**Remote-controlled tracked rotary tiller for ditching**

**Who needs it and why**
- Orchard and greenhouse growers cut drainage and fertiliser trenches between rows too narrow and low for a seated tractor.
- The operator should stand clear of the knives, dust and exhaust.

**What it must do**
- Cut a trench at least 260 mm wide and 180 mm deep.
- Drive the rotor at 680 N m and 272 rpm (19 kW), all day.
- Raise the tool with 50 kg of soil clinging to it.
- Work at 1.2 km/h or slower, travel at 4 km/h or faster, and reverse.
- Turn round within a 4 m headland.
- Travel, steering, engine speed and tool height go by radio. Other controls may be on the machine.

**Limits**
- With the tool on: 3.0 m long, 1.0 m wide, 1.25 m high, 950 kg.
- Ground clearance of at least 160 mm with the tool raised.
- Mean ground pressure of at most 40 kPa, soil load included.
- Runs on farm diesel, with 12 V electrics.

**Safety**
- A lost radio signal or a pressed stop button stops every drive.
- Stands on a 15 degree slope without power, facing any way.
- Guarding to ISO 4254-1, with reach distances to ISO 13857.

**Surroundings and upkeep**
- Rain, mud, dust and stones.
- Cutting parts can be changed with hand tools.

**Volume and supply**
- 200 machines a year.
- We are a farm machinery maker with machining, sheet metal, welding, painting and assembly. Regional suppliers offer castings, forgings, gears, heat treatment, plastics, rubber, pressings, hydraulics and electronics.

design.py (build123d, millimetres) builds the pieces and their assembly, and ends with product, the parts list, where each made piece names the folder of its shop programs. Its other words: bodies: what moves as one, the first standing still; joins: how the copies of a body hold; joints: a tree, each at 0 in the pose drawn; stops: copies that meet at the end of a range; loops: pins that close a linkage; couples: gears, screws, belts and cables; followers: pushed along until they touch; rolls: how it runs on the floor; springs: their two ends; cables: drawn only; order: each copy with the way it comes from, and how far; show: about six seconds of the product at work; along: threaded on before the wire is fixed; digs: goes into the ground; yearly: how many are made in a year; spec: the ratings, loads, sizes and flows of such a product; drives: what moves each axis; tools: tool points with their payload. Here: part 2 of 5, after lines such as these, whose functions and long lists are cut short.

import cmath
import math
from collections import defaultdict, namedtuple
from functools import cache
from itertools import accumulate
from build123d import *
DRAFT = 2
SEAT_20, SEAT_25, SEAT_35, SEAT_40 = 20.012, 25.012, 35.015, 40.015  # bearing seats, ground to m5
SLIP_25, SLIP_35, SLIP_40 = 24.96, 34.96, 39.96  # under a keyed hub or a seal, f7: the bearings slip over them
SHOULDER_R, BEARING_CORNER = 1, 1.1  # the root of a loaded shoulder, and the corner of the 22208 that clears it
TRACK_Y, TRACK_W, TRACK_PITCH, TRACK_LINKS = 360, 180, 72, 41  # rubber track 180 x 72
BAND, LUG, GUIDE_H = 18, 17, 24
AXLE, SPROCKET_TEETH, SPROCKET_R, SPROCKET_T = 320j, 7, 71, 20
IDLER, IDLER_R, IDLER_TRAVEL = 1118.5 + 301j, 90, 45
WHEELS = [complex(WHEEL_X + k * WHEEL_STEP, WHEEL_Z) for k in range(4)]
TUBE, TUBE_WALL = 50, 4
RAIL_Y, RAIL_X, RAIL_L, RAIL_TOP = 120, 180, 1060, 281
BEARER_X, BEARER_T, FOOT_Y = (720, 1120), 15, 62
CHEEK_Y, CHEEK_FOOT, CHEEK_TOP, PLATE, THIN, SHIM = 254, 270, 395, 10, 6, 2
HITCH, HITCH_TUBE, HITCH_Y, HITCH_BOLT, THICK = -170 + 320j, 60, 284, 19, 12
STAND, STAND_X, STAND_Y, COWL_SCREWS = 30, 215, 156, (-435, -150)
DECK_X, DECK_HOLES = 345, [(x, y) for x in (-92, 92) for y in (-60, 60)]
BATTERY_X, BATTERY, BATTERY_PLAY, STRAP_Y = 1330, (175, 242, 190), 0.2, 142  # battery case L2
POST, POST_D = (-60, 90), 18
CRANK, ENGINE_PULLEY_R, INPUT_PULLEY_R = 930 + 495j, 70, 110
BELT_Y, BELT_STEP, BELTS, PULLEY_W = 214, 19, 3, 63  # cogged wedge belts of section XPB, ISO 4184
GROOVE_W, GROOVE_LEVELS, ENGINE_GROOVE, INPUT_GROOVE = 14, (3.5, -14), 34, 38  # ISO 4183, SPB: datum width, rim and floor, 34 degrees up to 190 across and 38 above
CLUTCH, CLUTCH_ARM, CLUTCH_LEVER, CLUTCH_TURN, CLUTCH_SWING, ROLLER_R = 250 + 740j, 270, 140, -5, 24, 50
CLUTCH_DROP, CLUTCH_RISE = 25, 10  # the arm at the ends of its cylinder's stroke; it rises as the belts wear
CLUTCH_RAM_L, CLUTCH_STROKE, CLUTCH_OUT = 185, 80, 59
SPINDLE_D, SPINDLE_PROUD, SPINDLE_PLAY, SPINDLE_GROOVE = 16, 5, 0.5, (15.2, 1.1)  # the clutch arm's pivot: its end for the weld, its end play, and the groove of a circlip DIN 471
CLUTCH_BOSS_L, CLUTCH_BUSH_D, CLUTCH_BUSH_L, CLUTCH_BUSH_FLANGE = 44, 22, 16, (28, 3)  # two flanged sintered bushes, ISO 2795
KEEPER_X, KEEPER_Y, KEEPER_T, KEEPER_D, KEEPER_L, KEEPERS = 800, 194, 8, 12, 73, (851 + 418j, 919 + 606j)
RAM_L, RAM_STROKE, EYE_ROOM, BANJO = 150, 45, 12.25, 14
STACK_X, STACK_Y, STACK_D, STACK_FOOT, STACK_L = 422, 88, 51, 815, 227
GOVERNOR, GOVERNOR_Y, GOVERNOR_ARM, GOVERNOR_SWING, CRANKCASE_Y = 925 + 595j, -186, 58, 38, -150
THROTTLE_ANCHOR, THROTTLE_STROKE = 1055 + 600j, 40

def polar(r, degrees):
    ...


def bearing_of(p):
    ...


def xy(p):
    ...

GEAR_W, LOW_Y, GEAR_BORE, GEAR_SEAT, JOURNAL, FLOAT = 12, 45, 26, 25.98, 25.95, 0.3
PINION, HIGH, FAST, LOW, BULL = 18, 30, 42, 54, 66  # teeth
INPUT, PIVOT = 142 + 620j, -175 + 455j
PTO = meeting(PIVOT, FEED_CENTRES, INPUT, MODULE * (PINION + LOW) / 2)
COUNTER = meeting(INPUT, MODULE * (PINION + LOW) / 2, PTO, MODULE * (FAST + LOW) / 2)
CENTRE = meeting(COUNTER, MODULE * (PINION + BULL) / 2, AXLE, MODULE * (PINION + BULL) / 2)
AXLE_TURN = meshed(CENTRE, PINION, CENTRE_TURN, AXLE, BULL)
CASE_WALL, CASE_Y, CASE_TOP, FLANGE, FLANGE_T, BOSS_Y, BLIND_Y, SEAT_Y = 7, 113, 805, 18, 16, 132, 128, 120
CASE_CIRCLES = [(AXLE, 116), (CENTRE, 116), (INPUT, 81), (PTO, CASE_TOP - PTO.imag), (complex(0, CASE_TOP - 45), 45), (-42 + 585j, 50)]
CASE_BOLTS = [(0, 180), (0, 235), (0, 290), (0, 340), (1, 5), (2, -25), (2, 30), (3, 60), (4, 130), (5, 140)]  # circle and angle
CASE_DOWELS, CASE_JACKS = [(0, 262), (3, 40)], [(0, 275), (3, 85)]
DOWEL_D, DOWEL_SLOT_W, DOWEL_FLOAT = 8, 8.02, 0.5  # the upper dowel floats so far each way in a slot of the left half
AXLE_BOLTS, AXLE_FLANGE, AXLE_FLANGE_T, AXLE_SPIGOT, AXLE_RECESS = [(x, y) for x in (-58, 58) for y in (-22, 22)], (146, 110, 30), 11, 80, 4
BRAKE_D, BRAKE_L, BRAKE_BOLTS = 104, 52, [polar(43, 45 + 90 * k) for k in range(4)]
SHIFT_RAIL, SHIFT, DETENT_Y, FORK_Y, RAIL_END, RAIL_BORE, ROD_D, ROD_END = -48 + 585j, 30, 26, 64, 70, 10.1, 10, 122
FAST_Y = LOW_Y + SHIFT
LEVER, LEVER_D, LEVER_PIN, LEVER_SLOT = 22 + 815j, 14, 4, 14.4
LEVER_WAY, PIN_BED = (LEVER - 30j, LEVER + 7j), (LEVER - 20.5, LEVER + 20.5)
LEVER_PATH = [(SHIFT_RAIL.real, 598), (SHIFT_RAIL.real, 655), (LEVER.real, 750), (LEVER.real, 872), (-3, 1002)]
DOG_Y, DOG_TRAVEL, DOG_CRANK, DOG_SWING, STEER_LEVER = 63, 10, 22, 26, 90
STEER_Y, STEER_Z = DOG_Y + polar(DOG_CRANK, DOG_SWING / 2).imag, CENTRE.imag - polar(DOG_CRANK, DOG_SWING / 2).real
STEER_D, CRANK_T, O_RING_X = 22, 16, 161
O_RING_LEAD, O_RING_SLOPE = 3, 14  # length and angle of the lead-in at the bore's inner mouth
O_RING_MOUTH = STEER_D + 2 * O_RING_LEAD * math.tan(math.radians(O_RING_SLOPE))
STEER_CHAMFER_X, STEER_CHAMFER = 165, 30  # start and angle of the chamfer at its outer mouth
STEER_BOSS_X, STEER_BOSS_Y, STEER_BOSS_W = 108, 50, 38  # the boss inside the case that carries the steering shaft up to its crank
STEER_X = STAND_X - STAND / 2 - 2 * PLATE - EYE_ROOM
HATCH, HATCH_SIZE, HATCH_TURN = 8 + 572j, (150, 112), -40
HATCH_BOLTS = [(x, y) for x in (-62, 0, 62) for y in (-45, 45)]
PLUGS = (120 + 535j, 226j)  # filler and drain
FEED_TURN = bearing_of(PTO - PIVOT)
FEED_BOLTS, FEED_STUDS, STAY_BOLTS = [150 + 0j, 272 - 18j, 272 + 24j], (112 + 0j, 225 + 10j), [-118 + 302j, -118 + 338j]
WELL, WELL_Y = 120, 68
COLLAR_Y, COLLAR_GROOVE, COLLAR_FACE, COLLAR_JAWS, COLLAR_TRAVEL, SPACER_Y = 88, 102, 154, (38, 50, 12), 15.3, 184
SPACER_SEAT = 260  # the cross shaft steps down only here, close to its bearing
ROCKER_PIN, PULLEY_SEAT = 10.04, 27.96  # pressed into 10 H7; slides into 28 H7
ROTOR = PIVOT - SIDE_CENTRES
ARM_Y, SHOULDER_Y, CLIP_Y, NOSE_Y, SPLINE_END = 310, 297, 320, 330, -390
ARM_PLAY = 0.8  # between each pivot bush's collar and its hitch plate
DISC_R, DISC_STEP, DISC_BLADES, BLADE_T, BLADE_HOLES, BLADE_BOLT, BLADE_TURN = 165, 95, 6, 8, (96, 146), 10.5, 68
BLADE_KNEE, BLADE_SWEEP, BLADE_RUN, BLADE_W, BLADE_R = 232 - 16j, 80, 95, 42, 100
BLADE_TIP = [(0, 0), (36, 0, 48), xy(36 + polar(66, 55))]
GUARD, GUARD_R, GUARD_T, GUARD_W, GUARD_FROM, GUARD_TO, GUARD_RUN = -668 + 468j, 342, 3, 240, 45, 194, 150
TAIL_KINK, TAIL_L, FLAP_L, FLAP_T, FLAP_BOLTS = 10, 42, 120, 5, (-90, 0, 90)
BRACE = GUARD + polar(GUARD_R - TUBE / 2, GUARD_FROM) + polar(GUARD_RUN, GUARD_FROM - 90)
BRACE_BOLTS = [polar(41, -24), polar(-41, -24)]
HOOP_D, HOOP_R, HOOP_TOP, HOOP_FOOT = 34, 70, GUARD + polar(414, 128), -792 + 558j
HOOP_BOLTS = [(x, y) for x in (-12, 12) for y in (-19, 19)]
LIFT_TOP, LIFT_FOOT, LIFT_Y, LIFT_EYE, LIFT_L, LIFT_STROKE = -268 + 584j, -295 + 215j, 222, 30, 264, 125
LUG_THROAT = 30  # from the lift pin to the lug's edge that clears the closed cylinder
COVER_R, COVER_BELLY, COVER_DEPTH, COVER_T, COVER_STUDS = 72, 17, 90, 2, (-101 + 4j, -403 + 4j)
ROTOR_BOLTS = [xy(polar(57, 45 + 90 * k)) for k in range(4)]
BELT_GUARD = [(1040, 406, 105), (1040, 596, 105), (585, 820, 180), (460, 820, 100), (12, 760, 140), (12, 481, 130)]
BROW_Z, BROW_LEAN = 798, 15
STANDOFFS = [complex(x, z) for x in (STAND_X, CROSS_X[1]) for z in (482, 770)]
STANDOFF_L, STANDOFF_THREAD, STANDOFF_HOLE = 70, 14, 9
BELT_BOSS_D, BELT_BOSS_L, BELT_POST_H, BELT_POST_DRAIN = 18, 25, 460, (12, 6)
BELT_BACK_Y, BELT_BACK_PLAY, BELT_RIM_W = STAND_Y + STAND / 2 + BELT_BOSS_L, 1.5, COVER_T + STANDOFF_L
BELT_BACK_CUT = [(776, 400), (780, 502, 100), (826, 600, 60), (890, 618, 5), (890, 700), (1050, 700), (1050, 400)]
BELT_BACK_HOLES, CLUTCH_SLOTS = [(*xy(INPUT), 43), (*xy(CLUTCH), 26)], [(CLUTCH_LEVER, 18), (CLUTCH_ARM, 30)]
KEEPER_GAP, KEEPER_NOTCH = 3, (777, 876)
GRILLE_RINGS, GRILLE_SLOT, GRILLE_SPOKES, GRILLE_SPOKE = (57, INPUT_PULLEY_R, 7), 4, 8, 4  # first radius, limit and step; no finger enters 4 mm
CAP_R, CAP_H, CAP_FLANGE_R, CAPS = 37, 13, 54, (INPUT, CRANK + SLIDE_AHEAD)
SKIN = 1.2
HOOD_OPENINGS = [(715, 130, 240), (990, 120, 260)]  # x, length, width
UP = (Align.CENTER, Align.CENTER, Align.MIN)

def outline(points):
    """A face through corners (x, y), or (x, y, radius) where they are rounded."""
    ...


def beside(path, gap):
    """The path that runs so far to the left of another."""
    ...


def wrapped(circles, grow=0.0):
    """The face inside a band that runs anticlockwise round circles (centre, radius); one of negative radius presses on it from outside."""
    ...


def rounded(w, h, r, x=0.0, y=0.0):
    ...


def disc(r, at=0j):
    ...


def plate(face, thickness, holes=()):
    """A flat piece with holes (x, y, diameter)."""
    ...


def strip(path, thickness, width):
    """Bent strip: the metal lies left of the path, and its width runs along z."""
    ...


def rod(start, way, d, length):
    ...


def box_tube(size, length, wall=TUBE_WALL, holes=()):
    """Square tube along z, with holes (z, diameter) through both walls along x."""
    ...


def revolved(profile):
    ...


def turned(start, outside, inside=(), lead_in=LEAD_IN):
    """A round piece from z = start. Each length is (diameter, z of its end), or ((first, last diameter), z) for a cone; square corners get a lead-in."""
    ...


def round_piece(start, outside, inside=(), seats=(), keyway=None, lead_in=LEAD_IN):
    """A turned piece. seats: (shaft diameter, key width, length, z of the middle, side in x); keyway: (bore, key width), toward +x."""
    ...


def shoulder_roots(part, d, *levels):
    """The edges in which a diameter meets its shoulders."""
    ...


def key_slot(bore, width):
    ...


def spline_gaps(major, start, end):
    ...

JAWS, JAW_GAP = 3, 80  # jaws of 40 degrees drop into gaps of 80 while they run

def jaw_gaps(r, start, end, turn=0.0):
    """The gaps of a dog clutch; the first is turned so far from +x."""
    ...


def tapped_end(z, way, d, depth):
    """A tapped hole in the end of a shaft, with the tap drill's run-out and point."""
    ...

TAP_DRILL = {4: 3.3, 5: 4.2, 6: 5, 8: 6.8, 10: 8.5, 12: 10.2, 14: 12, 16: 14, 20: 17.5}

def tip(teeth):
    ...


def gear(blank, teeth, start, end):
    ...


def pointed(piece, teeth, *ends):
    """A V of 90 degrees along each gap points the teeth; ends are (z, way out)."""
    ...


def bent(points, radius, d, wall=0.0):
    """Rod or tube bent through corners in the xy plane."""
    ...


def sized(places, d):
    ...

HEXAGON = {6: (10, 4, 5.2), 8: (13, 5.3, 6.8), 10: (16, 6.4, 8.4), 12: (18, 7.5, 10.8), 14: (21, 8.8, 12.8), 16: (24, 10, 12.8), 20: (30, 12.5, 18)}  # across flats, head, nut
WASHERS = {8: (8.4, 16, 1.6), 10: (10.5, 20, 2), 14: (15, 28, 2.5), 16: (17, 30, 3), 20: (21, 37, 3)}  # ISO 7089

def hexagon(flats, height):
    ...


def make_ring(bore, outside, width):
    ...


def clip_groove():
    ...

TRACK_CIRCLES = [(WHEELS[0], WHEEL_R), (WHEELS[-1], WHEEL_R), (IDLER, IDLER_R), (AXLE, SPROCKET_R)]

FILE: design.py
def make_track():
    """Endless band with a sprocket hole, two guide lugs and two staggered tread bars to each link."""
    line = wrapped(TRACK_CIRCLES, BAND / 2).outer_wire()
    first = line.param_at_point(xy(AXLE + polar(SPROCKET_R + BAND / 2, AXLE_TURN + 3 * 360 / SPROCKET_TEETH)))
    middle = Vector(xy((AXLE + IDLER + WHEELS[1]) / 3))

    def link(k):
        u = (first + k / TRACK_LINKS) % 1
        out = (line % u).cross(Vector(0, 0, 1))
        return Plane(line @ u, x_dir=(0, 0, 1), z_dir=out if out.dot(line @ u - middle) > 0 else -out).location

    def block(foot, crest, low, high):
        return Solid.make_loft([Wire.make_polygon([(*p, z) for p in corners]) for corners, z in ((foot, low), (crest, high))], ruled=True)

    edge, lugs = TRACK_W / 2 - 1, []
    for s in (-1, 1):
        bar = block([(s * 13, -24), (s * edge, -16), (s * edge, 16), (s * 13, 24)], [(s * 17, -14), (s * (edge - 12), -7), (s * (edge - 12), 7), (s * 17, 14)], 4, BAND / 2 + LUG)
        guide = block([(s * 14, -14), (s * 30, -14), (s * 30, 14), (s * 14, 14)], [(s * 17, -6), (s * 25, -6), (s * 25, 6), (s * 17, 6)], -6, -BAND / 2 - GUIDE_H)
        lugs += [bar.moved(link(k + 0.5 + s / 4)) for k in range(TRACK_LINKS)] + [guide.moved(link(k + 0.5)) for k in range(TRACK_LINKS)]
    hole = Solid.make_box(24, 42, 40, Plane((-12, -21, -25)))
    with BuildPart() as part:
        extrude(wrapped(TRACK_CIRCLES, BAND) - wrapped(TRACK_CIRCLES), amount=TRACK_W / 2, both=True)
        add([hole.moved(link(k)) for k in range(TRACK_LINKS)], mode=Mode.SUBTRACT)
        add(lugs)
        extrude(wrapped(TRACK_CIRCLES, BAND + LUG), amount=TRACK_W, both=True, mode=Mode.INTERSECT)
    return part.part


# ================================================================ Gearbox
def on_flange(circle, angle):
    """The place on the case's bolt line that is nearest to that side of one of its circles."""
    centre, r = CASE_CIRCLES[circle]
    near = wrapped(CASE_CIRCLES, FLANGE / 2).outer_wire().closest_points(Vertex(*xy(centre + polar(r + FLANGE / 2, angle)), 0))[0]
    return complex(round(near.X), round(near.Y))


FLANGE_BOLTS, FLANGE_DOWELS, FLANGE_JACKS = [[on_flange(*b) for b in row] for row in (CASE_BOLTS, CASE_DOWELS, CASE_JACKS)]
DOWEL_SLOT = [FLANGE_DOWELS[1] + polar(s * DOWEL_FLOAT, bearing_of(FLANGE_DOWELS[1] - FLANGE_DOWELS[0])) for s in (-1, 1)]
FEED_HOLES = [PIVOT + p * polar(1, FEED_TURN) for p in FEED_BOLTS]
HATCH_HOLES = [HATCH + complex(*p) * polar(1, HATCH_TURN) for p in HATCH_BOLTS]
CUP_Y = 84


def case_bores(left):
    """For each shaft: its place, the bearing seat's diameter and depth from the joint face, the relief behind it, and the seal's bore if the shaft comes out."""
    if left:
        return [(AXLE, 72, SEAT_Y, 0, 62), (INPUT, 72, SEAT_Y, 60, 52), (PTO, 80, SEAT_Y, 68, 52), (COUNTER, 52, SEAT_Y + FLOAT, 44, 0), (CENTRE, 52, SEAT_Y, 44, 40)]
    return [(AXLE, 72, SEAT_Y, 0, 62)] + [(shaft, 52, SEAT_Y, 44, 0) for shaft in (INPUT, PTO, COUNTER, CENTRE)]


def case_casting(left, stock=0.0):
    """A half case as cast, its joint face on z = 0; stock lies on the joint face and on the pads."""
    with BuildSketch() as wall:
        add(wrapped(CASE_CIRCLES))
        add(rounded(40, 2 * STEER_D, 6, STEER_X - 19, STEER_Z))
        if left:
            add(rounded(40, 30, 6, SHIFT_RAIL.real - 34, SHIFT_RAIL.imag))
    with BuildSketch() as room:
        add(wrapped(CASE_CIRCLES, -CASE_WALL))
    start, end = STEER_BOSS_X - 4, STEER_X
    boss = Plane.XY.offset(CASE_Y - 1) * rounded(end - start, STEER_BOSS_W, 4, (start + end) / 2, STEER_Z)
    with BuildPart() as hollow:
        extrude(room.sketch, amount=CASE_Y - CASE_WALL, taper=DRAFT)
        extrude(-boss, amount=CASE_Y - 1 - STEER_BOSS_Y, taper=DRAFT, mode=Mode.SUBTRACT)
    with BuildPart() as part:
        extrude(wall.sketch, amount=CASE_Y, taper=DRAFT)
        extrude(Plane.XY.offset(-stock) * wrapped(CASE_CIRCLES, FLANGE + stock * math.tan(math.radians(DRAFT))), amount=FLANGE_T + stock, taper=DRAFT)
        faced = [disc(46, INPUT), disc(52, PTO), disc(BRAKE_D / 2 + 3, CENTRE), wrapped([(p, 18) for p in FEED_HOLES])] if left else [disc(17, p) for p in PLUGS]
        pads = [(face, BOSS_Y + stock) for face in [rounded(148, 108, 30, *xy(AXLE)), *faced]]
        pads += [(disc(36, shaft), BLIND_Y) for shaft, *_, seal in case_bores(left) if not seal]
        for face, top in pads:
            extrude(Plane.XY.offset(CASE_Y) * face, amount=top - CASE_Y, taper=2 * DRAFT)
        for k in range(6):
            extrude(Location((*xy(CENTRE), CASE_Y), 60 * k + 40) * rounded(60, 8, 3, 55), amount=9, taper=2 * DRAFT)
        if not left:
            extrude(Location((*xy(HATCH), CASE_Y), HATCH_TURN) * rounded(*HATCH_SIZE, 14), amount=BOSS_Y + stock - CASE_Y, taper=2 * DRAFT)
        add(hollow.part, mode=Mode.SUBTRACT)
        if stock:
            extrude(room.sketch, amount=-stock, mode=Mode.SUBTRACT)
        for shaft, r, top in ((CENTRE, 33, CUP_Y), (AXLE, 46, 102), (INPUT, 46, 103) if left else (INPUT, 33, 104), (PTO, 50, 102) if left else (PTO, 33, 104), (COUNTER, 33, 104)):
            with Locations((*xy(shaft), top)):
                Cone(r, r + 1.2, CASE_Y - top - 1, align=UP)
    return part.part


def half_case(left):
    cuts = [rod((*xy(p), 0), (0, 0, 1), d, end) for p, seat, depth, relief, seal in case_bores(left) for d, end in ((seat, depth), (relief, SEAT_Y + 2), (seal, BOSS_Y)) if d]
    cuts += [rod((*xy(SHIFT_RAIL), 0), (0, 0, 1), ROD_D, ROD_END), rod((*xy(AXLE), BOSS_Y), (0, 0, -1), AXLE_SPIGOT, AXLE_RECESS)]
    cuts += [rod((*xy(p), 0), (0, 0, 1), 9 if left else 8, FLANGE_T) for p in FLANGE_BOLTS] + [rod((*xy(p), 0), (0, 0, 1), DOWEL_D, FLANGE_T) for p in FLANGE_DOWELS]
    cuts += [rod((x, AXLE.imag + z, BOSS_Y), (0, 0, -1), 10, 27) for x, z in AXLE_BOLTS]
    cuts += [rod((STEER_X + 5, STEER_Z, STEER_Y), (-1, 0, 0), STEER_D, STEER_X - STEER_BOSS_X + 10)]
    cuts += [Solid.make_cone(O_RING_MOUTH / 2, STEER_D / 2, O_RING_LEAD, Plane((STEER_BOSS_X, STEER_Z, STEER_Y), z_dir=(1, 0, 0)))]  # lead-in for the O-ring
    cuts += [Solid.make_cone(STEER_D / 2, STEER_D / 2 + 3 * math.tan(math.radians(STEER_CHAMFER)), 3, Plane((STEER_CHAMFER_X, STEER_Z, STEER_Y), z_dir=(1, 0, 0)))]
    cuts += [Solid.make_box(10, STEER_BOSS_W, CUP_Y, Plane((STEER_BOSS_X - 10, STEER_Z - STEER_BOSS_W / 2, 0)))]  # the face for the steering shaft's collar
    if left:
        cuts += [rod((SHIFT_RAIL.real - 70, SHIFT_RAIL.imag, DETENT_Y), (1, 0, 0), 12, 45)]
        cuts += [rod((*xy(p), 0), (0, 0, 1), 8, FLANGE_T) for p in FLANGE_JACKS] + [rod((*xy(p), BOSS_Y), (0, 0, -1), 12, 27) for p in FEED_HOLES]
        cuts += [rod((*xy(CENTRE + p), BOSS_Y), (0, 0, -1), d, depth) for p in BRAKE_BOLTS for d, depth in ((8, 16), (TAP_DRILL[8], 20))]
    else:
        cuts += [rod((*xy(p), BOSS_Y), (0, 0, -1), 6, 12) for p in HATCH_HOLES] + [rod((*xy(p), BOSS_Y), (0, 0, -1), 5, 16) for p in HATCH_HOLES]
        cuts += [rod((*xy(p), BOSS_Y), (0, 0, -1), 16, 27) for p in PLUGS] + [rod((*xy(HATCH - 14), BOSS_Y), (0, 0, -1), 36, 27)]
    with BuildPart() as part:
        add(case_casting(left))
        add(cuts, mode=Mode.SUBTRACT)
        extrude(wrapped([(p, LEVER_SLOT / 2) for p in LEVER_WAY]), amount=10, mode=Mode.SUBTRACT)  # way for the lever
        extrude(wrapped([(p, LEVER_PIN / 2) for p in PIN_BED]), amount=LEVER_PIN / 2, mode=Mode.SUBTRACT)  # bed for its pin
        if left:
            extrude(wrapped([(p, DOWEL_SLOT_W / 2) for p in DOWEL_SLOT]), amount=FLANGE_T, mode=Mode.SUBTRACT)  # it points at the lower dowel
            mirror(about=Plane.XY, mode=Mode.REPLACE)
    return part.part


def make_right_case():
    return half_case(False)


def make_left_case():
    return half_case(True)


def make_hatch():
    return plate(rounded(*HATCH_SIZE, 14), 5, sized(HATCH_BOLTS, 6.6))


def make_hatch_rib():
    return plate(rounded(96, 10, 4), THIN)


SEATS = {  # shaft diameter, key width, length, y of the middle, side
    "Input shaft": [(GEAR_BORE, 8, 40, -70, 1), (36, 10, 22, 90, 1), (28, 8, 50, 235, 1)],
    "PTO shaft": [(GEAR_BORE, 8, 25, -90, 1), (42, 12, 80, 60, 1)],
    "Countershaft": [(GEAR_BORE, 8, 80, -60, 1), (GEAR_BORE, 8, 80, 60, 1)],
    "Centre shaft": [(25, 8, 36, 156, 1)],
    "Half shaft": [(35, 10, 63, 67, 1), *[(35, 10, 45, 345, side) for side in (1, -1)]],
}
SIDE_SPLINE, PTO_END, PTO_PINION = (40, SPLINE_END - 4, -CLIP_Y - 3.5), 174.5, (42, FAST_Y)
SHAFT_SPLINES = {"PTO shaft": [(40, 134, PTO_END + 4)], "Cross shaft": [SIDE_SPLINE, (50, COLLAR_Y - COLLAR_TRAVEL + 0.3, COLLAR_FACE)], "Rotor shaft": [SIDE_SPLINE]}  # major diameter, from, to


def make_input_shaft():
    """The PTO pinion is cut on it."""
    start, end = PTO_PINION
    lengths = [(SEAT_25, -105), (GEAR_SEAT, -LOW_Y), (34, start), (tip(PINION), end), (35.98, 103), (SEAT_35, SEAT_Y), (SLIP_35, 205), (PULLEY_SEAT, 263)]
    with BuildPart() as part:
        add(gear(round_piece(-SEAT_Y, lengths, seats=SEATS["Input shaft"]), PINION, start, end))
        add(tapped_end(263, -1, 12, 24), mode=Mode.SUBTRACT)
    return part.part


def make_pto_shaft():
    with BuildPart() as part:
        add(round_piece(-SEAT_Y, [(SEAT_25, -105), (GEAR_SEAT, -FAST_Y), (34, 10), (48, 18), (41.98, 102), (SEAT_40, SEAT_Y), (SLIP_40, PTO_END)], seats=SEATS["PTO shaft"]))
        add([*spline_gaps(*SHAFT_SPLINES["PTO shaft"][0]), tapped_end(PTO_END, -1, 12, 24)], mode=Mode.SUBTRACT)
    return part.part


def make_countershaft():
    return gear(round_piece(-SEAT_Y, [(SEAT_25, -105), (JOURNAL, -12), (tip(PINION), 12), (JOURNAL, 105), (SEAT_25, SEAT_Y)], seats=SEATS["Countershaft"]), PINION, -12, 12)


PUSH_25 = 25.0  # j5: the centre shaft is pushed by hand into bearings that are already in the case


def make_centre_shaft():
    shoulder = 105 - FLOAT / 2
    with BuildPart() as part:
        add(round_piece(-SEAT_Y, [(PUSH_25, -shoulder), (JOURNAL, -DOG_ROOT), (28.04, DOG_ROOT), (JOURNAL, shoulder), (PUSH_25, SEAT_Y), (SLIP_25, 177)], seats=SEATS["Centre shaft"]))
        fillet(shoulder_roots(part, JOURNAL, -DOG_ROOT, DOG_ROOT), SHOULDER_R)
    return part.part


def make_half_shaft():
    with BuildPart() as part:
        add(round_piece(31, [(SLIP_35, 102), (SEAT_35, SEAT_Y), (41.9, BOSS_Y), (42, 300), (SEAT_35, 317), (SLIP_35, 372)], seats=SEATS["Half shaft"]))
        add([tapped_end(31, 1, 12, 24), tapped_end(372, -1, 12, 24)], mode=Mode.SUBTRACT)
    return part.part


def keyed_gear(teeth, width, hub, length, bore=GEAR_BORE, key=8):
    return gear(round_piece(0, [(tip(teeth), width), (hub, length - 2), (bore + 8, length)], [(bore, length)], keyway=(bore, key)), teeth, 0, width)


PULLER_HOLES = [(-48, 0), (48, 0)]
POINTED = {"Low pinion": [(0, -1), (GEAR_W, 1)], "Fast gear": [(0, -1)], "Reverse gear": [(0, -1)], "Low gear": [(LOW_Y, -1), (LOW_Y + GEAR_W, 1)], "High gear": [(LOW_Y + GEAR_W, 1)]}


def make_low_pinion():
    return pointed(keyed_gear(PINION, GEAR_W, 40, 105 - LOW_Y), PINION, *POINTED["Low pinion"])


def make_fast_gear():
    return pointed(keyed_gear(FAST, GEAR_W, 54, 103 - FAST_Y, 36, 10), FAST, *POINTED["Fast gear"])


def make_reverse_gear():
    return pointed(keyed_gear(FAST, GEAR_W, 42, 105 - FAST_Y), FAST, *POINTED["Reverse gear"])


def make_pto_gear():
    return gear(round_piece(18, [(62, 44), (tip(LOW), 70), (62, 100), (52, 102)], [(42, 102)], keyway=(42, 12)), LOW, 44, 70)


def make_bull_gear():
    return keyed_gear(BULL, 26, 56, 73, 35, 10)


def sliding_gear(teeth):
    blank = round_piece(LOW_Y, [(tip(teeth), LOW_Y + GEAR_W), (50, FORK_Y - 2.7), (40, FORK_Y + 2.7), (50, 72)], [(GEAR_BORE, 72)], keyway=(GEAR_BORE, 8))
    return gear(blank, teeth, LOW_Y, LOW_Y + GEAR_W)


def make_low_gear():
    with BuildPart() as part:
        add(pointed(sliding_gear(LOW), LOW, *POINTED["Low gear"]))
        with Locations(*[(*p, LOW_Y) for p in PULLER_HOLES]):
            Hole(4.25)
    return part.part


def make_high_gear():
    return pointed(sliding_gear(HIGH), HIGH, *POINTED["High gear"])


DOG_ROOT, DOG_TIP = 12, 20
DOG_LEAD = JAW_GAP - 180 / JAWS - 0.1  # the jaws lie against their driving flanks


def make_centre_gear():
    with BuildPart() as part:
        add(gear(turned(-DOG_TIP, [(46, -10), (tip(BULL), 10), (46, DOG_TIP)], [(28, DOG_TIP)]), BULL, -10, 10))
        add([gap for s in (-1, 1) for gap in jaw_gaps(23, s * DOG_ROOT, s * DOG_TIP, DOG_LEAD)], mode=Mode.SUBTRACT)
        with Locations(*PULLER_HOLES):
            Hole(4.25)
    return part.part


def make_dog_pinion():
    """Steering pinion: three jaws, the teeth, a groove for the crank pin and the brake cone."""
    with BuildPart() as part:
        add(gear(turned(DOG_ROOT + 1, [(45, DOG_TIP + 1), (tip(PINION), 56), (35, DOG_Y + 5.05), (45, 73), ((45, 41), CUP_Y)], [(GEAR_BORE, 72), (36, CUP_Y)]), PINION, DOG_TIP + 1, 56))
        add(jaw_gaps(23, DOG_ROOT, DOG_TIP, 180 / JAWS), mode=Mode.SUBTRACT)
    return part.part


def make_brake_cup():
    return round_piece(CUP_Y, [(52.04, 105)], [((44.64, 40.64), 95), (44, 105)])


def make_dog_spring():
    return make_ring(27, 31, 33)


def make_steering_shaft():
    with BuildPart() as part:
        add(turned(CENTRE.real + 38, [(20, CENTRE.real + 38 + CRANK_T), (26, STEER_BOSS_X - FLOAT), (STEER_D - 0.05, O_RING_X - 1.4), (19, O_RING_X + 1.4), (STEER_D - 0.05, STEER_X), (15.95, STEER_X + PLATE)]))
        add(rod((0, -10, STEER_X + PLATE / 2), (0, 1, 0), 5, 20), mode=Mode.SUBTRACT)
    return part.part


def make_steering_crank():
    return plate(wrapped([(0j, 15), (DOG_CRANK + 0j, 13)]), CRANK_T, [(0, 0, 20.2), (DOG_CRANK, 0, 12)])


def make_crank_pin():
    return round_piece(0, [(10, 6), (13.5, 20), (12.04, 20 + CRANK_T)])


def make_steering_lever():
    with BuildPart() as part:
        add(plate(outline([(-16, -16, 15), (16, -16, 20), (STEER_LEVER + 12, -12, 11), (STEER_LEVER + 12, 12, 11), (16, 16, 20), (-16, 16, 15)]), PLATE, [(0, 0, 16), (STEER_LEVER, 0, 10)]))
        add(rod((0, -20, PLATE / 2), (0, 1, 0), 5, 40), mode=Mode.SUBTRACT)
    return part.part


def make_shift_rail():
    """A sleeve that slides on the shift rod, inside the case. Five notches: reverse, neutral, low, neutral and high."""
    notches = [DETENT_Y + k * SHIFT / 2 for k in range(-2, 3)]
    return round_piece(-RAIL_END, [length for y in notches for length in ((15.95, y - 3), ((15.95, 13.5), y - 0.5), (13.5, y + 0.5), ((13.5, 15.95), y + 3))] + [(15.95, RAIL_END)], [(RAIL_BORE, RAIL_END)])


def make_shift_rod():
    return round_piece(0.1 - ROD_END, [(ROD_D, ROD_END - 0.1)])  # bright bar, h9


SHIFT_FORK_T, SHIFT_FORK_TOP, SHIFT_FORK_AT = 5, 36, Plane((-30, 0, 0), x_dir=(0, 0, -1), z_dir=(1, 0, 0))
SHIFT_FORK_PATH = [(FORK_Y + 2.5, -60), (FORK_Y + 2.5, SHIFT_FORK_TOP, 10), (-FORK_Y - 2.5, SHIFT_FORK_TOP, 10), (-FORK_Y - 2.5, -60)]


def shift_fork_leg():
    x, z = xy(COUNTER - SHIFT_RAIL)
    return outline([(-16, SHIFT_FORK_TOP), (-16, -18, 12), (x - 25, z - 32, 20), (x + 8, z - 32, 4), (x + 8, z - 20.5), (x - 20.5, z - 20.5, 20), (x - 20.5, z + 20.5, 20), (x + 8, z + 20.5), (x + 8, z + 32, 4), (16, z + 32, 4), (16, SHIFT_FORK_TOP)])


def make_shift_fork():
    with BuildPart() as part:
        add(SHIFT_FORK_AT * strip(SHIFT_FORK_PATH, SHIFT_FORK_T, 160))
        extrude(shift_fork_leg(), amount=80, both=True, mode=Mode.INTERSECT)
        add([rod((0, 0, -80), (0, 0, 1), 16.2, 160), rod((0, 20, 0), (0, 1, 0), 15.2, 30)], mode=Mode.SUBTRACT)
    return part.part


def make_gear_lever():
    with BuildPart() as part:
        add(bent(LEVER_PATH, 30, LEVER_D))
        add(rod((*xy(LEVER - 10), 0), (1, 0, 0), LEVER_PIN + 0.1, 20), mode=Mode.SUBTRACT)
    return part.part


def make_lever_boot():
    """Sheds rain from the lever's way, through which the case breathes."""
    return round_piece(0, [((60, 26), 14), (26, 18)], [((52, LEVER_D - 0.6), 14), (LEVER_D - 0.6, 18)], lead_in=0)


def make_knob():
    with BuildPart() as part:
        Sphere(19)
        split(bisect_by=Plane.XY.offset(-16))
        add(rod((0, 0, 0), (0, 0, -1), LEVER_D, 20), mode=Mode.SUBTRACT)
    return part.part


def make_detent():
    return round_piece(9.5, [(12, 60)], [(8.06, 19), (0.5, 60)])


def make_detent_ball():
    with BuildPart() as part:
        Sphere(4)
    return part.part


def make_axle_tube():
    """A spigot centres it in the case. The seat for a 6207 and its seal leaves the half shaft 0.5 of end float."""
    return round_piece(BOSS_Y - AXLE_RECESS + 0.5, [(AXLE_SPIGOT - 0.04, BOSS_Y + 0.5), (89, 329)], [(66, 299.5), (72, 329)])


def make_axle_flange():
    """Faced after welding."""
    return plate(rounded(*AXLE_FLANGE), AXLE_FLANGE_T, [(0, 0, 89.3)] + sized(AXLE_BOLTS, 11))


def make_parking_brake():
    """On the centre shaft, so it holds both tracks in any gear and in neutral."""
    with BuildPart() as part:
        add(turned(-2, [(SLIP_40, 0), (BRAKE_D, BRAKE_L), (BANJO, BRAKE_L + 26)], [(33, 4), (44.08, 46), (0, BRAKE_L + 26)]))
        add([rod((*xy(p), 0), (0, 0, 1), 9, BRAKE_L) for p in BRAKE_BOLTS], mode=Mode.SUBTRACT)
    return part.part


def make_brake_hub():
    return round_piece(4.2, [(44, 45.8)], [(25, 45.8)], keyway=(25, 8))


# ================================================================ Engine, belts and hydraulics
def pulley(r, angle, bore, key, hub):
    """Three grooves of section SPB, ISO 4183, and a flat web on the outer side."""
    first, last = BELT_Y - 13, BELT_Y - 13 + PULLEY_W
    flank = [(r + level, GROOVE_W / 2 + level * math.tan(math.radians(angle / 2))) for level in GROOVE_LEVELS]
    grooves = [(radius, BELT_Y + k * BELT_STEP + s * half) for k in range(BELTS) for s in (-1, 1) for radius, half in flank[::-s]]
    with BuildPart() as part:
        add(revolved([(bore / 2, 205.6), (bore / 2 + 0.6, 205), (hub / 2, 205), (hub / 2 + 2, last - 10, 4), (r - 23, last - 10, 4), (r - 21, first), (r + 3.5, first), *grooves, (r + 3.5, last), (bore / 2, last)]))
        add(key_slot(bore, key), mode=Mode.SUBTRACT)
    return part.part


def make_input_pulley():
    return pulley(INPUT_PULLEY_R, INPUT_GROOVE, 28, 8, 54)


def make_engine_pulley():
    return pulley(ENGINE_PULLEY_R, ENGINE_GROOVE, 35, 10, 54)


ROLLER = CLUTCH + polar(CLUTCH_ARM, CLUTCH_TURN)
CLUTCH_HOLES = [(0, 0, SPINDLE_D), (CLUTCH_LEVER, 0, 10), (CLUTCH_ARM, 0, 12)]


def make_belt():
    circles = [(INPUT, INPUT_PULLEY_R), (CRANK, ENGINE_PULLEY_R), (ROLLER, ROLLER_R + 9.5)]
    flank = lambda grow, z: Plane.XY.offset(z) * wrapped(circles, grow).outer_wire()
    corners = [(3.5, -8.25), (3.5, 8.25), (-9.5, 3.85), (-9.5, -3.85)]
    with BuildPart() as part:
        add(Solid.make_loft([flank(*c) for c in corners[:2]], ruled=True))
        add(Solid.make_loft([flank(*c) for c in ((5.7, -9.01), corners[3], corners[2], (5.7, 9.01))], ruled=True), mode=Mode.SUBTRACT)
    return part.part


def make_clutch_arm():
    """Oil lifts the roller into the slack run. Without oil it drops, and the belts gain 36 mm of slack."""
    return plate(wrapped([(0j, 21), (CLUTCH_ARM + 0j, 17)]), THICK, CLUTCH_HOLES)


CLUTCH_Y = STAND_Y + STAND / 2 + PLATE + EYE_ROOM - THICK
SPINDLE_CLIP_Y = CLUTCH_Y - 0.1 - SPINDLE_PLAY - CLUTCH_BOSS_L - 2 * CLUTCH_BUSH_FLANGE[1] - WASHERS[SPINDLE_D][2]

def make_clutch_boss():
    """It lies against the front of the left stand, and is reamed once the frame is welded."""
    return round_piece(-CLUTCH_BOSS_L / 2, [(2 * (CLUTCH.real - STAND_X) - STAND, CLUTCH_BOSS_L / 2)], [(CLUTCH_BUSH_D, CLUTCH_BOSS_L / 2)])


def make_clutch_bush():
    """As pressed in, with the underside of its flange on z = 0."""
    return round_piece(CLUTCH_BUSH_FLANGE[1] - CLUTCH_BUSH_L, [(CLUTCH_BUSH_D, 0), CLUTCH_BUSH_FLANGE], [(SPINDLE_D, CLUTCH_BUSH_FLANGE[1])], lead_in=0.4)


def make_clutch_spindle():
    """Turned to f7 for its bushes, and welded into the arm from outside."""
    journal, (groove, width) = SPINDLE_D - 0.03, SPINDLE_GROOVE
    return round_piece(SPINDLE_CLIP_Y - 5, [(journal, SPINDLE_CLIP_Y - width), (groove, SPINDLE_CLIP_Y), (journal, CLUTCH_Y - 0.1 + THICK + SPINDLE_PROUD)])


def make_keeper_plate():
    """Its two pins hold the slack belts so that they lift out of the engine pulley."""
    foot = [(KEEPER_X + s * TUBE / 2, RAIL_TOP) for s in (-1, 1)]
    return plate(outline([*foot, (874, 412, 20), (835, 500, 60), (868, 568, 40), (938, 590, 13), (928, 623, 13), (830, 596, 60), (785, 500, 100)]), KEEPER_T, sized(KEEPERS, KEEPER_D + 0.2))


def make_keeper_pin():
    return round_piece(0, [(KEEPER_D, KEEPER_L)], lead_in=0)


def make_roller_stud():
    return round_piece(-THICK, [(12, 0), (22, 8), (17, 66.2), (22, 70)])


def make_roller():
    return round_piece(8.1, [(2 * ROLLER_R, 70.1)], [(17.06, 66.1), (24, 70.1)])


def belt_rim_path():
    """The rim's outside, anticlockwise. Its ends stand beside the lower keeper pin, where water drains."""
    front, rear = [complex(*BELT_GUARD[k][:2]) for k in (0, -1)]
    ends = [KEEPERS[0].real + s * (KEEPER_D / 2 + KEEPER_GAP) for s in (1, -1)]
    start, end = [xy(rear + (front - rear) * (x - rear.real) / (front - rear).real) for x in ends]
    return [start, *BELT_GUARD, end]


def belt_rim_cuts():
    """Corners (x, z, depth) of the rim's edges: the outer one under the face's brow, the inner one over the keeper plate."""
    _, nose, front, rear, tail, heel = [complex(*p[:2]) for p in BELT_GUARD]
    rise = front.imag - BROW_Z + COVER_T / 2
    knees = [top - (top - low) * rise / (top - low).imag for top, low in ((front, nose), (rear, tail))]
    lean = rise * math.tan(math.radians(BROW_LEAN))
    floor = complex(*BELT_GUARD[0][:2]) - heel
    steps = [(*xy(heel + floor * (x - heel.real) / floor.real), BELT_RIM_W - KEEPER_T) for x in KEEPER_NOTCH]
    return [(*xy(knees[0]), 0), (*xy(front), lean), (*xy(rear), lean), (*xy(knees[1]), 0)], steps


def make_belt_guard_rim():
    brow, ((start, _, depth), (end, _, _)) = belt_rim_cuts()
    with BuildPart() as part:
        add(strip(belt_rim_path(), COVER_T, BELT_RIM_W))
        extrude(Plane.XZ.offset(-ROLLER.imag) * outline([(x, lean) for x, _, lean in brow]), amount=200, dir=(0, 1, 0), mode=Mode.SUBTRACT)
        with Locations((start, 0, depth)):
            Box(end - start, CRANK.imag, KEEPER_T, align=Align.MIN, mode=Mode.SUBTRACT)
    return part.part


def belt_guard_sketch(corners):
    """The face with its screw holes, the ways for the pulleys' end bolts, and the grille over the input pulley."""
    with BuildSketch() as sector:
        for r in range(*GRILLE_RINGS):
            half = 180 / GRILLE_SPOKES - math.degrees((GRILLE_SLOT + GRILLE_SPOKE) / 2 / r)
            SlotArc(Edge.make_three_point_arc(*[xy(polar(r, a)) for a in (-half, 0, half)]), GRILLE_SLOT)
    with BuildSketch() as face:
        add(outline(corners))
        add([disc(CAP_R, p) for p in CAPS] + [disc(STANDOFF_HOLE / 2, p) for p in STANDOFFS], mode=Mode.SUBTRACT)
        with Locations(xy(INPUT)), PolarLocations(0, GRILLE_SPOKES):
            add(sector.sketch, mode=Mode.SUBTRACT)
    return face.sketch.face()


BROW_PATH = [(0, 0), (BROW_Z, 0, 2 * COVER_T), xy(BROW_Z + polar(40, BROW_LEAN))]


def make_belt_guard_face():
    """Its brow leans in under the shoulder of cowl and hood, and leaves the roller room to rise."""
    with BuildPart() as part:
        extrude(belt_guard_sketch(BELT_GUARD), amount=20, dir=(0, 0, 1))
        add(Plane.YZ * strip(BROW_PATH, COVER_T, 2 * CRANK.real), mode=Mode.INTERSECT)
    return part.part


CAP_PATH = [(0, 0), (CAP_R, 0, 5), (CAP_R, CAP_H, 5), (CAP_FLANGE_R, CAP_H)]


def make_belt_guard_cap():
    """Covers a pulley's end bolt; its flange is spot welded to the face."""
    with BuildPart() as part:
        add(revolved(CAP_PATH + beside(CAP_PATH, -SKIN)[::-1]))
    return part.part


def make_belt_guard_back():
    """The rim slips over its edge. It ends at the keeper plate, from where the flywheel closes the guard."""
    swing = [CLUTCH_TURN + a for a in (-CLUTCH_DROP, 0, CLUTCH_RISE)]
    with BuildSketch() as face:
        add(outline(beside(belt_rim_path(), COVER_T + BELT_BACK_PLAY)[1:-1]))
        add(outline(BELT_BACK_CUT), mode=Mode.SUBTRACT)
        for r, width in CLUTCH_SLOTS:
            SlotArc(Edge.make_three_point_arc(*[xy(CLUTCH + polar(r, a)) for a in swing]), width, mode=Mode.SUBTRACT)
    return plate(face.sketch, COVER_T, BELT_BACK_HOLES + sized(STANDOFFS, STANDOFF_HOLE))


def make_belt_guard_post():
    return box_tube(STAND, BELT_POST_H, 3, [BELT_POST_DRAIN])


def make_belt_guard_boss():
    """Drilled and tapped in a jig once the frame is welded."""
    with BuildPart() as part:
        Cylinder(BELT_BOSS_D / 2, BELT_BOSS_L, align=UP)
        add(tapped_end(BELT_BOSS_L, -1, 8, STANDOFF_THREAD), mode=Mode.SUBTRACT)
    return part.part


def make_standoff():
    with BuildPart() as part:
        add([hexagon(HEXAGON[8][0], STANDOFF_L), turned(-STANDOFF_THREAD, [(8, 1)])])
        add(tapped_end(STANDOFF_L, -1, 8, STANDOFF_THREAD), mode=Mode.SUBTRACT)
    return part.part


def eye(d, bore, width):
    return turned(-width / 2, [(d, width / 2)], [(bore, width / 2)])


RAM_PORT, LIFT_PORTS = (32, 22), [(165, 36), (190, 36)]  # along the barrel and out from it


def barrel(d, start, end, rod_d, ports, *eye_sizes):
    """A cylinder's barrel along x, its eye at the origin, with a banjo on each port."""
    with BuildPart() as part:
        add([eye(*eye_sizes), rod((start, 0, 0), (1, 0, 0), d, end - start), rod((eye_sizes[1] / 2 + 2, 0, 0), (1, 0, 0), eye_sizes[2] - 1, start)])
        add([rod((x, 0, 0), (0, 1, 0), BANJO, y + BANJO / 2) for x, y in ports])
        add(rod((start + 6, 0, 0), (1, 0, 0), rod_d + 0.08, end), mode=Mode.SUBTRACT)
    return part.part


def piston_rod(d, length, *eye_sizes):
    with BuildPart() as part:
        add([eye(*eye_sizes), rod((-eye_sizes[1] / 2 - 2, 0, 0), (-1, 0, 0), d, length - eye_sizes[1] / 2 - 2)])
    return part.part


def make_ram():
    return barrel(28, 22, 128, 11, [RAM_PORT], 24, 12.05, 12)


def make_ram_rod():
    return piston_rod(11, RAM_L - 30, 24, 12.05, 12)


def make_clutch_ram():
    return barrel(30, 22, CLUTCH_RAM_L - 22, 11, [RAM_PORT], 24, 12.05, 12)


def make_clutch_rod():
    return piston_rod(11, CLUTCH_RAM_L - 30, 24, 12.05, 12)


def make_lift_cylinder():
    return barrel(50, 34, LIFT_L - 36, 25, LIFT_PORTS, 40, 20.1, LIFT_EYE - 1)


def make_lift_rod():
    return piston_rod(25, LIFT_L - 40, 40, 20.1, LIFT_EYE - 1)


GOVERNOR_TURN = 90 - GOVERNOR_SWING / 2  # at idle
GOVERNOR_END = GOVERNOR + polar(GOVERNOR_ARM, GOVERNOR_TURN)


def make_governor_lever():
    with BuildPart() as part:
        add(plate(wrapped([(0j, 12), (GOVERNOR_ARM + 0j, 11)]), PLATE, [(GOVERNOR_ARM, 0, 10)]))
        add(turned(-21, [(16, -17), (12, 0)], lead_in=0))
    return part.part


def make_throttle_motor():
    with BuildPart() as part:
        add([barrel(24, 22, 104, 10, [], 24, 12.05, 12), rod((22, -26, 0), (1, 0, 0), 24, 64), block(20, 40, -39, 13, -13, 13, 4)])
        add(rod((28, 0, 0), (1, 0, 0), 10.08, 20), mode=Mode.SUBTRACT)
    return part.part


def make_throttle_rod():
    return piston_rod(10, 92, 24, 12.05, 12)


def block(x0, x1, y0, y1, z0, z1, r):
    solid = Solid.make_box(x1 - x0, y1 - y0, z1 - z0, Plane((x0, y0, z0)))
    return solid.fillet(r, solid.edges())


def make_engine():
    """Lying single-cylinder diesel: crankcase, ribbed gear cover, cylinder, head, feet, starter and injection pump."""
    z, foot = CRANK.imag, RAIL_TOP + BEARER_T
    with BuildPart() as part:
        add([block(750, 1092, -150, 120, foot + 4, 640, 25), block(590, 780, -105, 105, z - 95, z + 125, 18), block(505, 600, -90, 90, z - 85, z + 90, 12), block(462, 515, -65, 65, z - 45, z + 70, 18)])
        add(block(752, 1020, -188, -140, 385, 540, 16))
        add([block(768, 1004, -195, -180, level, level + 8, 3) for level in range(404, 520, 18)])
        add([block(800, 960, -180, -140, 530, 628, 10), block(862, 945, -185, -170, 556, 610, 3), rod((825, -170, 560), (0, -1, 0), 34, 28)])
        add([rod((1052, -140, 520), (0, -1, 0), 62, 30), rod((760, -168, 440), (-1, 0, 0), 44, 55), rod((710, -168, 440), (-1, 0, 0), 24, 40)])
        add([rod((1128, -40, 585), (0, 1, 0), 90, 165), rod((1178, 20, 560), (0, 1, 0), 44, 80)])
        for x in BEARER_X:
            add(block(x - 24 - 30 * (x > CRANK.real), x + 24 + 30 * (x < CRANK.real), -90, 90, foot, foot + 22, 3))
            add([rod((x, s * FOOT_Y, foot), (0, 0, 1), 15, 22) for s in (-1, 1)], mode=Mode.SUBTRACT)
        add(rod((CRANK.real, -100, z), (0, 1, 0), 70.08, 230), mode=Mode.SUBTRACT)
        add([rod((GOVERNOR.real, GOVERNOR_Y + y, GOVERNOR.imag), (0, 1, 0), d, length) for y, d, length in ((0, 12.06, 17), (16.9, 16.2, 4.2))], mode=Mode.SUBTRACT)
        add(rod((THROTTLE_ANCHOR.real, CRANKCASE_Y, THROTTLE_ANCHOR.imag), (0, 1, 0), 10, 14), mode=Mode.SUBTRACT)
    return part.part


def make_crankshaft():
    with BuildPart() as part:
        add(round_piece(-99.9, [(70, 120.1), (100, 132), (370, 190), (60, 205), (SLIP_35, 263)], seats=[(35, 10, 45, 234, 1)]))
        add(tapped_end(263, -1, 12, 24), mode=Mode.SUBTRACT)
    return part.part


def make_radiator():
    with BuildPart() as part:
        add([block(670, 850, -170, 126, 640, 835, 10), rod((HOOD_OPENINGS[0][0], 0, 830), (0, 0, 1), 60, 35)])
        with Locations(*[(670, y, 735) for y in range(-142, 110, 20)]):
            Box(16, 10, 150, mode=Mode.SUBTRACT)
    return part.part


def make_fuel_tank():
    with BuildPart() as part:
        add([block(875, 1185, -170, 120, 640, 805, 35), rod((HOOD_OPENINGS[1][0], 0, 800), (0, 0, 1), 72, 35)])
    return part.part


def make_air_cleaner():
    with BuildPart() as part:
        add(Location((535, -152, 0)) * turned(405, [(112, 470), (124, 482), (116, 535), (60, 545)], lead_in=4))
        add(block(515, 555, -112, -90, 440, 520, 2))
    return part.part


def make_intake_pipe():
    with BuildPart() as part:
        add(Plane.XY.offset(568) * bent([(590, -175), (478, -175), (478, -118), (545, -118)], 26, 42))
        add([rod((535, -152, 545), (0, 0, 1), 44, 30), rod((550, -90, 560), (0, -1, 0), 36, 30)])
    return part.part


def make_fuel_filter():
    with BuildPart() as part:
        add(Location((672, -160, 0)) * turned(470, [(66, 560), (76, 585), (20, 598)], lead_in=3))
        add(block(655, 689, -135, -105, 562, 583, 2))
    return part.part


def make_silencer():
    with BuildPart() as part:
        add(Plane((STACK_X, 0, 745), z_dir=(0, 1, 0)) * turned(-125, [(120, 130)], lead_in=8))
        add(Plane.XZ * bent([(550, CRANK.imag + 90), (550, 745), (STACK_X + 40, 745)], 60, 46))
        add(Location((STACK_X, STACK_Y)) * turned(780, [(56, STACK_FOOT), (47.8, STACK_FOOT + 50)]))
        add([rod((STACK_X, STACK_Y, 745), (0, 0, 1), 36, 130), rod((STACK_X, STACK_Y, STACK_FOOT + 25), (1, 0, 0), 6, 30)], mode=Mode.SUBTRACT)
    return part.part


def make_pump():
    with BuildPart() as part:
        add([block(1092, 1106, -130, -30, 400, 490, 4), block(1100, 1185, -120, -40, 405, 485, 14)])
    return part.part


def make_stack():
    with BuildPart() as part:
        add(make_ring(STACK_D - 3, STACK_D, STACK_L))
        add(rod((0, 0, 25), (1, 0, 0), 6.6, 30), mode=Mode.SUBTRACT)
    return part.part


def make_stack_elbow():
    return bent([(0, 0), (0, 52), xy(52j + polar(62, 25))], 62, STACK_D + 8.2, 4)


TANK_X, MANIFOLD_X, MANIFOLD_Y = 78, 35, 75
VALVE_Y, COIL_X, COIL_Z, COIL_D = (-108, -56, -4, 48), 72, 257, 38  # the first valve, for the lift, has two coils


def make_oil_tank():
    """Tank with its filler, and the solenoid valve block on its lid."""
    with BuildPart() as part:
        add(plate(rounded(208, 150, 8), 4, sized(DECK_HOLES, 9)))
        add([block(-TANK_X, TANK_X, -150, 150, 2, 170, 10), rod((40, 115, 165), (0, 0, 1), 44, 30), block(-MANIFOLD_X, MANIFOLD_X, -135, MANIFOLD_Y, 168, 235, 3)])
        for y in VALVE_Y:
            add([block(-28, 28, y - 22, y + 22, 230, 280, 3), rod((COIL_X, y, COIL_Z), (-1, 0, 0), COIL_D, COIL_X * (1 + (y == VALVE_Y[0])))])
    return part.part


def make_battery():
    with BuildPart() as part:
        add(block(-BATTERY[0] / 2, BATTERY[0] / 2, -BATTERY[1] / 2, BATTERY[1] / 2, 0, BATTERY[2], 4))
        add([rod((POST[0], s * POST[1], BATTERY[2]), (0, 0, 1), POST_D, POST_D) for s in (-1, 1)])
    return part.part


# ================================================================ Ditcher
def cover_path():
    """The chain cover's outside, anticlockwise from the seam on its top; the pivot is its origin."""
    rear, knee = (ROTOR - PIVOT).real - COVER_R, -COVER_R * math.tan(math.radians(45 - COVER_BELLY / 2))
    middle, r = (rear + COVER_R) / 2, COVER_R - 3
    return [(middle - 0.2, COVER_R), (rear, COVER_R, r), (rear, knee, r), (middle, knee - (COVER_R - middle) * math.tan(math.radians(COVER_BELLY)), 920), (COVER_R, knee, r), (COVER_R, COVER_R, r), (middle + 0.2, COVER_R)]


HOOP_TURN = bearing_of(HOOP_TOP - HOOP_FOOT)
HOOP_HOLES = [HOOP_FOOT + complex(*p) * polar(1, HOOP_TURN) for p in HOOP_BOLTS]


def make_arm():
    _, _, rear_knee, belly, front_knee, _, _ = beside(cover_path(), -3)
    face = outline([(-206, 180, 20), (-686, 170, 6), (rear_knee[0] - 12, rear_knee[1] + 3, 60), belly, front_knee, (COVER_R + 3, 48, COVER_R)])
    holes = [(0, 0, 114.3), (*xy(ROTOR - PIVOT), 90.3)] + sized([ROTOR - PIVOT + complex(*p) for p in ROTOR_BOLTS], 11) + sized(COVER_STUDS, 10)
    return plate(face, PLATE, holes + sized([BRACE + p - PIVOT for p in BRACE_BOLTS], 17) + sized([p - PIVOT for p in HOOP_HOLES], 11))


BOSS_D, GREASE_Y = 122, ARM_Y - PLATE / 2


def make_arm_boss():
    with BuildPart() as part:
        add(turned(ARM_Y - PLATE, [(BOSS_D, ARM_Y), (114, ARM_Y + PLATE)], [(100, ARM_Y + PLATE)]))
        add(rod((0, 0, GREASE_Y), (1, 0, 0), 6, BOSS_D), mode=Mode.SUBTRACT)
    return part.part


def make_pivot_bush():
    """Bored 0.1 over size, as the bore closes when it is pressed in."""
    with BuildPart() as part:
        add(turned(HITCH_Y + THICK + ARM_PLAY, [(110, ARM_Y - PLATE), (100.08, ARM_Y + PLATE)], [(90.1, ARM_Y + PLATE)]))
        add(rod((0, 0, GREASE_Y), (1, 0, 0), 4, BOSS_D), mode=Mode.SUBTRACT)
    return part.part


def make_brace():
    return box_tube(TUBE, 2 * (ARM_Y - BEARER_T))


def make_brace_end():
    return plate(rounded(116, 78, 20), BEARER_T, [(s * abs(BRACE_BOLTS[0]), 0, 16) for s in (-1, 1)])


def on_brace(p):
    """A place as seen from the brace, y toward the guard."""
    return xy((p - BRACE) / polar(1, GUARD_FROM - 90))


def make_lift_lug():
    (x, y), half = on_brace(LIFT_TOP), TUBE / 2 + 8
    face = outline([(-half, -half, 14), (half, -half, 14), (half, y - LUG_THROAT, 10), (x + 32 - LUG_THROAT, y - LUG_THROAT, 22), (x + 32, y, 22), (x, y + 32, 22), (0, half, 10), (-half, half, 14)])
    return plate(face - rounded(TUBE + 0.1, TUBE + 0.1, 8), THICK, [(x, y, 20.3)])


PIN_GROOVE = -LIFT_EYE - 2 * THICK - 4.6


def make_lift_pin():
    return round_piece(PIN_GROOVE - 4, [(19.95, PIN_GROOVE), (19, PIN_GROOVE + 1.3), (19.95, 0), (30, 5)])  # groove for a circlip DIN 471


def ditcher_shaft(name, *middle):
    """The right bearing locates it; the left one floats in its seat."""
    with BuildPart() as part:
        add(turned(SPLINE_END, [(SLIP_40, -CLIP_Y), (SEAT_40, -SHOULDER_Y), *middle, (SEAT_40, 317)]))
        fillet(shoulder_roots(part, SEAT_40, -SHOULDER_Y), SHOULDER_R)
        add([gap for spline in SHAFT_SPLINES[name] for gap in spline_gaps(*spline)], mode=Mode.SUBTRACT)
        add([tapped_end(SPLINE_END, 1, 12, 24), tapped_end(317, -1, 12, 24)], mode=Mode.SUBTRACT)
    return part.part


def make_cross_shaft():
    return ditcher_shaft("Cross shaft", (50, WELL_Y), (49.94, COLLAR_FACE), (44.95, SPACER_SEAT), (SLIP_40, 300))


def make_rotor_shaft():
    return ditcher_shaft("Rotor shaft", (50, 300))


def make_rotor_housing():
    with BuildPart() as part:
        add(turned(284, [(90, ARM_Y - THICK), (138, ARM_Y), (90, NOSE_Y)], [(72, SHOULDER_Y), (80, NOSE_Y)]))  # seats for a seal and a 6208 or 22208
        add([clip_groove(), *[rod((x, y, 290), (0, 0, 1), 10, 30) for x, y in ROTOR_BOLTS]], mode=Mode.SUBTRACT)
    return part.part


def make_rotor_disc():
    return plate(disc(DISC_R), PLATE, [(0, 0, 50.3)] + sized([polar(r, 360 / DISC_BLADES * k) for k in range(DISC_BLADES) for r in BLADE_HOLES], BLADE_BOLT))


BLADE_END = BLADE_KNEE + polar(BLADE_RUN, BLADE_SWEEP)
BLADE_TIP_AT = Plane(xy(BLADE_END + polar(BLADE_W, BLADE_SWEEP + 90)), x_dir=xy(polar(1, BLADE_SWEEP)), z_dir=xy(polar(1, BLADE_SWEEP - 90)))
BEVEL, BEVEL_LAND = 25, 2
BEVEL_CENTRE = BLADE_KNEE + complex(-BLADE_R * math.tan(math.radians(BLADE_SWEEP / 2)), BLADE_R)


def blade_face(tip_length=0.0):
    end = BLADE_END + polar(tip_length, BLADE_SWEEP)
    heel = end + polar(BLADE_W, BLADE_SWEEP + 90)
    knee = heel - polar((heel.imag - 16) / math.sin(math.radians(BLADE_SWEEP)), BLADE_SWEEP)
    return outline([(78, -16, 5), (*xy(BLADE_KNEE), BLADE_R), xy(end), xy(heel), (*xy(knee), 66), (78, 16, 5)])


def make_right_blade():
    """Swept knife with a ground edge, its tip bent to the side."""
    run = (BLADE_T - BEVEL_LAND) / math.tan(math.radians(BEVEL))
    wedge = Plane.XZ * outline([(BLADE_R - run, BLADE_T), (BLADE_R + run / 6, BEVEL_LAND - 1), (BLADE_R + run / 6, BLADE_T)])
    with BuildPart() as part:
        add(plate(blade_face(), BLADE_T, [(r, 0, BLADE_BOLT) for r in BLADE_HOLES]))
        add(BLADE_TIP_AT * strip(BLADE_TIP, BLADE_T, BLADE_W))
        add(Solid.revolve(wedge, BLADE_SWEEP, Axis.Z).moved(Location(xy(BEVEL_CENTRE), -90)), mode=Mode.SUBTRACT)
    return part.part


def make_left_blade():
    with BuildPart() as part:
        add(make_right_blade().mirror(Plane.XY.offset(BLADE_T / 2)))
    return part.part


TAIL, TAIL_TURN = polar(GUARD_R + GUARD_T, GUARD_TO) + polar(8, GUARD_TO + 90), GUARD_TO + 90 + TAIL_KINK
FLAP_SEAT = TAIL + polar(TAIL_L - 18, TAIL_TURN)


def guard_path():
    r, half = GUARD_R + GUARD_T, (GUARD_TO - GUARD_FROM) / 2
    return [xy(polar(r, GUARD_FROM) + polar(GUARD_RUN + 22, GUARD_FROM - 90)), (*xy(polar(r / math.cos(math.radians(half)), GUARD_FROM + half)), r), (*xy(TAIL), 60), xy(TAIL + polar(TAIL_L, TAIL_TURN))]


def make_guard():
    """Its steel ends above the floor that the knives cut; a rubber flap trails below."""
    with BuildPart() as part:
        add(strip(guard_path(), GUARD_T, GUARD_W))
        add([rod((*xy(FLAP_SEAT), GUARD_W / 2 + y), xy(polar(1, TAIL_TURN + 90)), 9, GUARD_T) for y in FLAP_BOLTS], mode=Mode.SUBTRACT)
    return part.part


def make_guard_flap():
    return plate(rounded(FLAP_L, GUARD_W, 6, FLAP_L / 2 - 16), FLAP_T, [(0, y, 9) for y in FLAP_BOLTS])
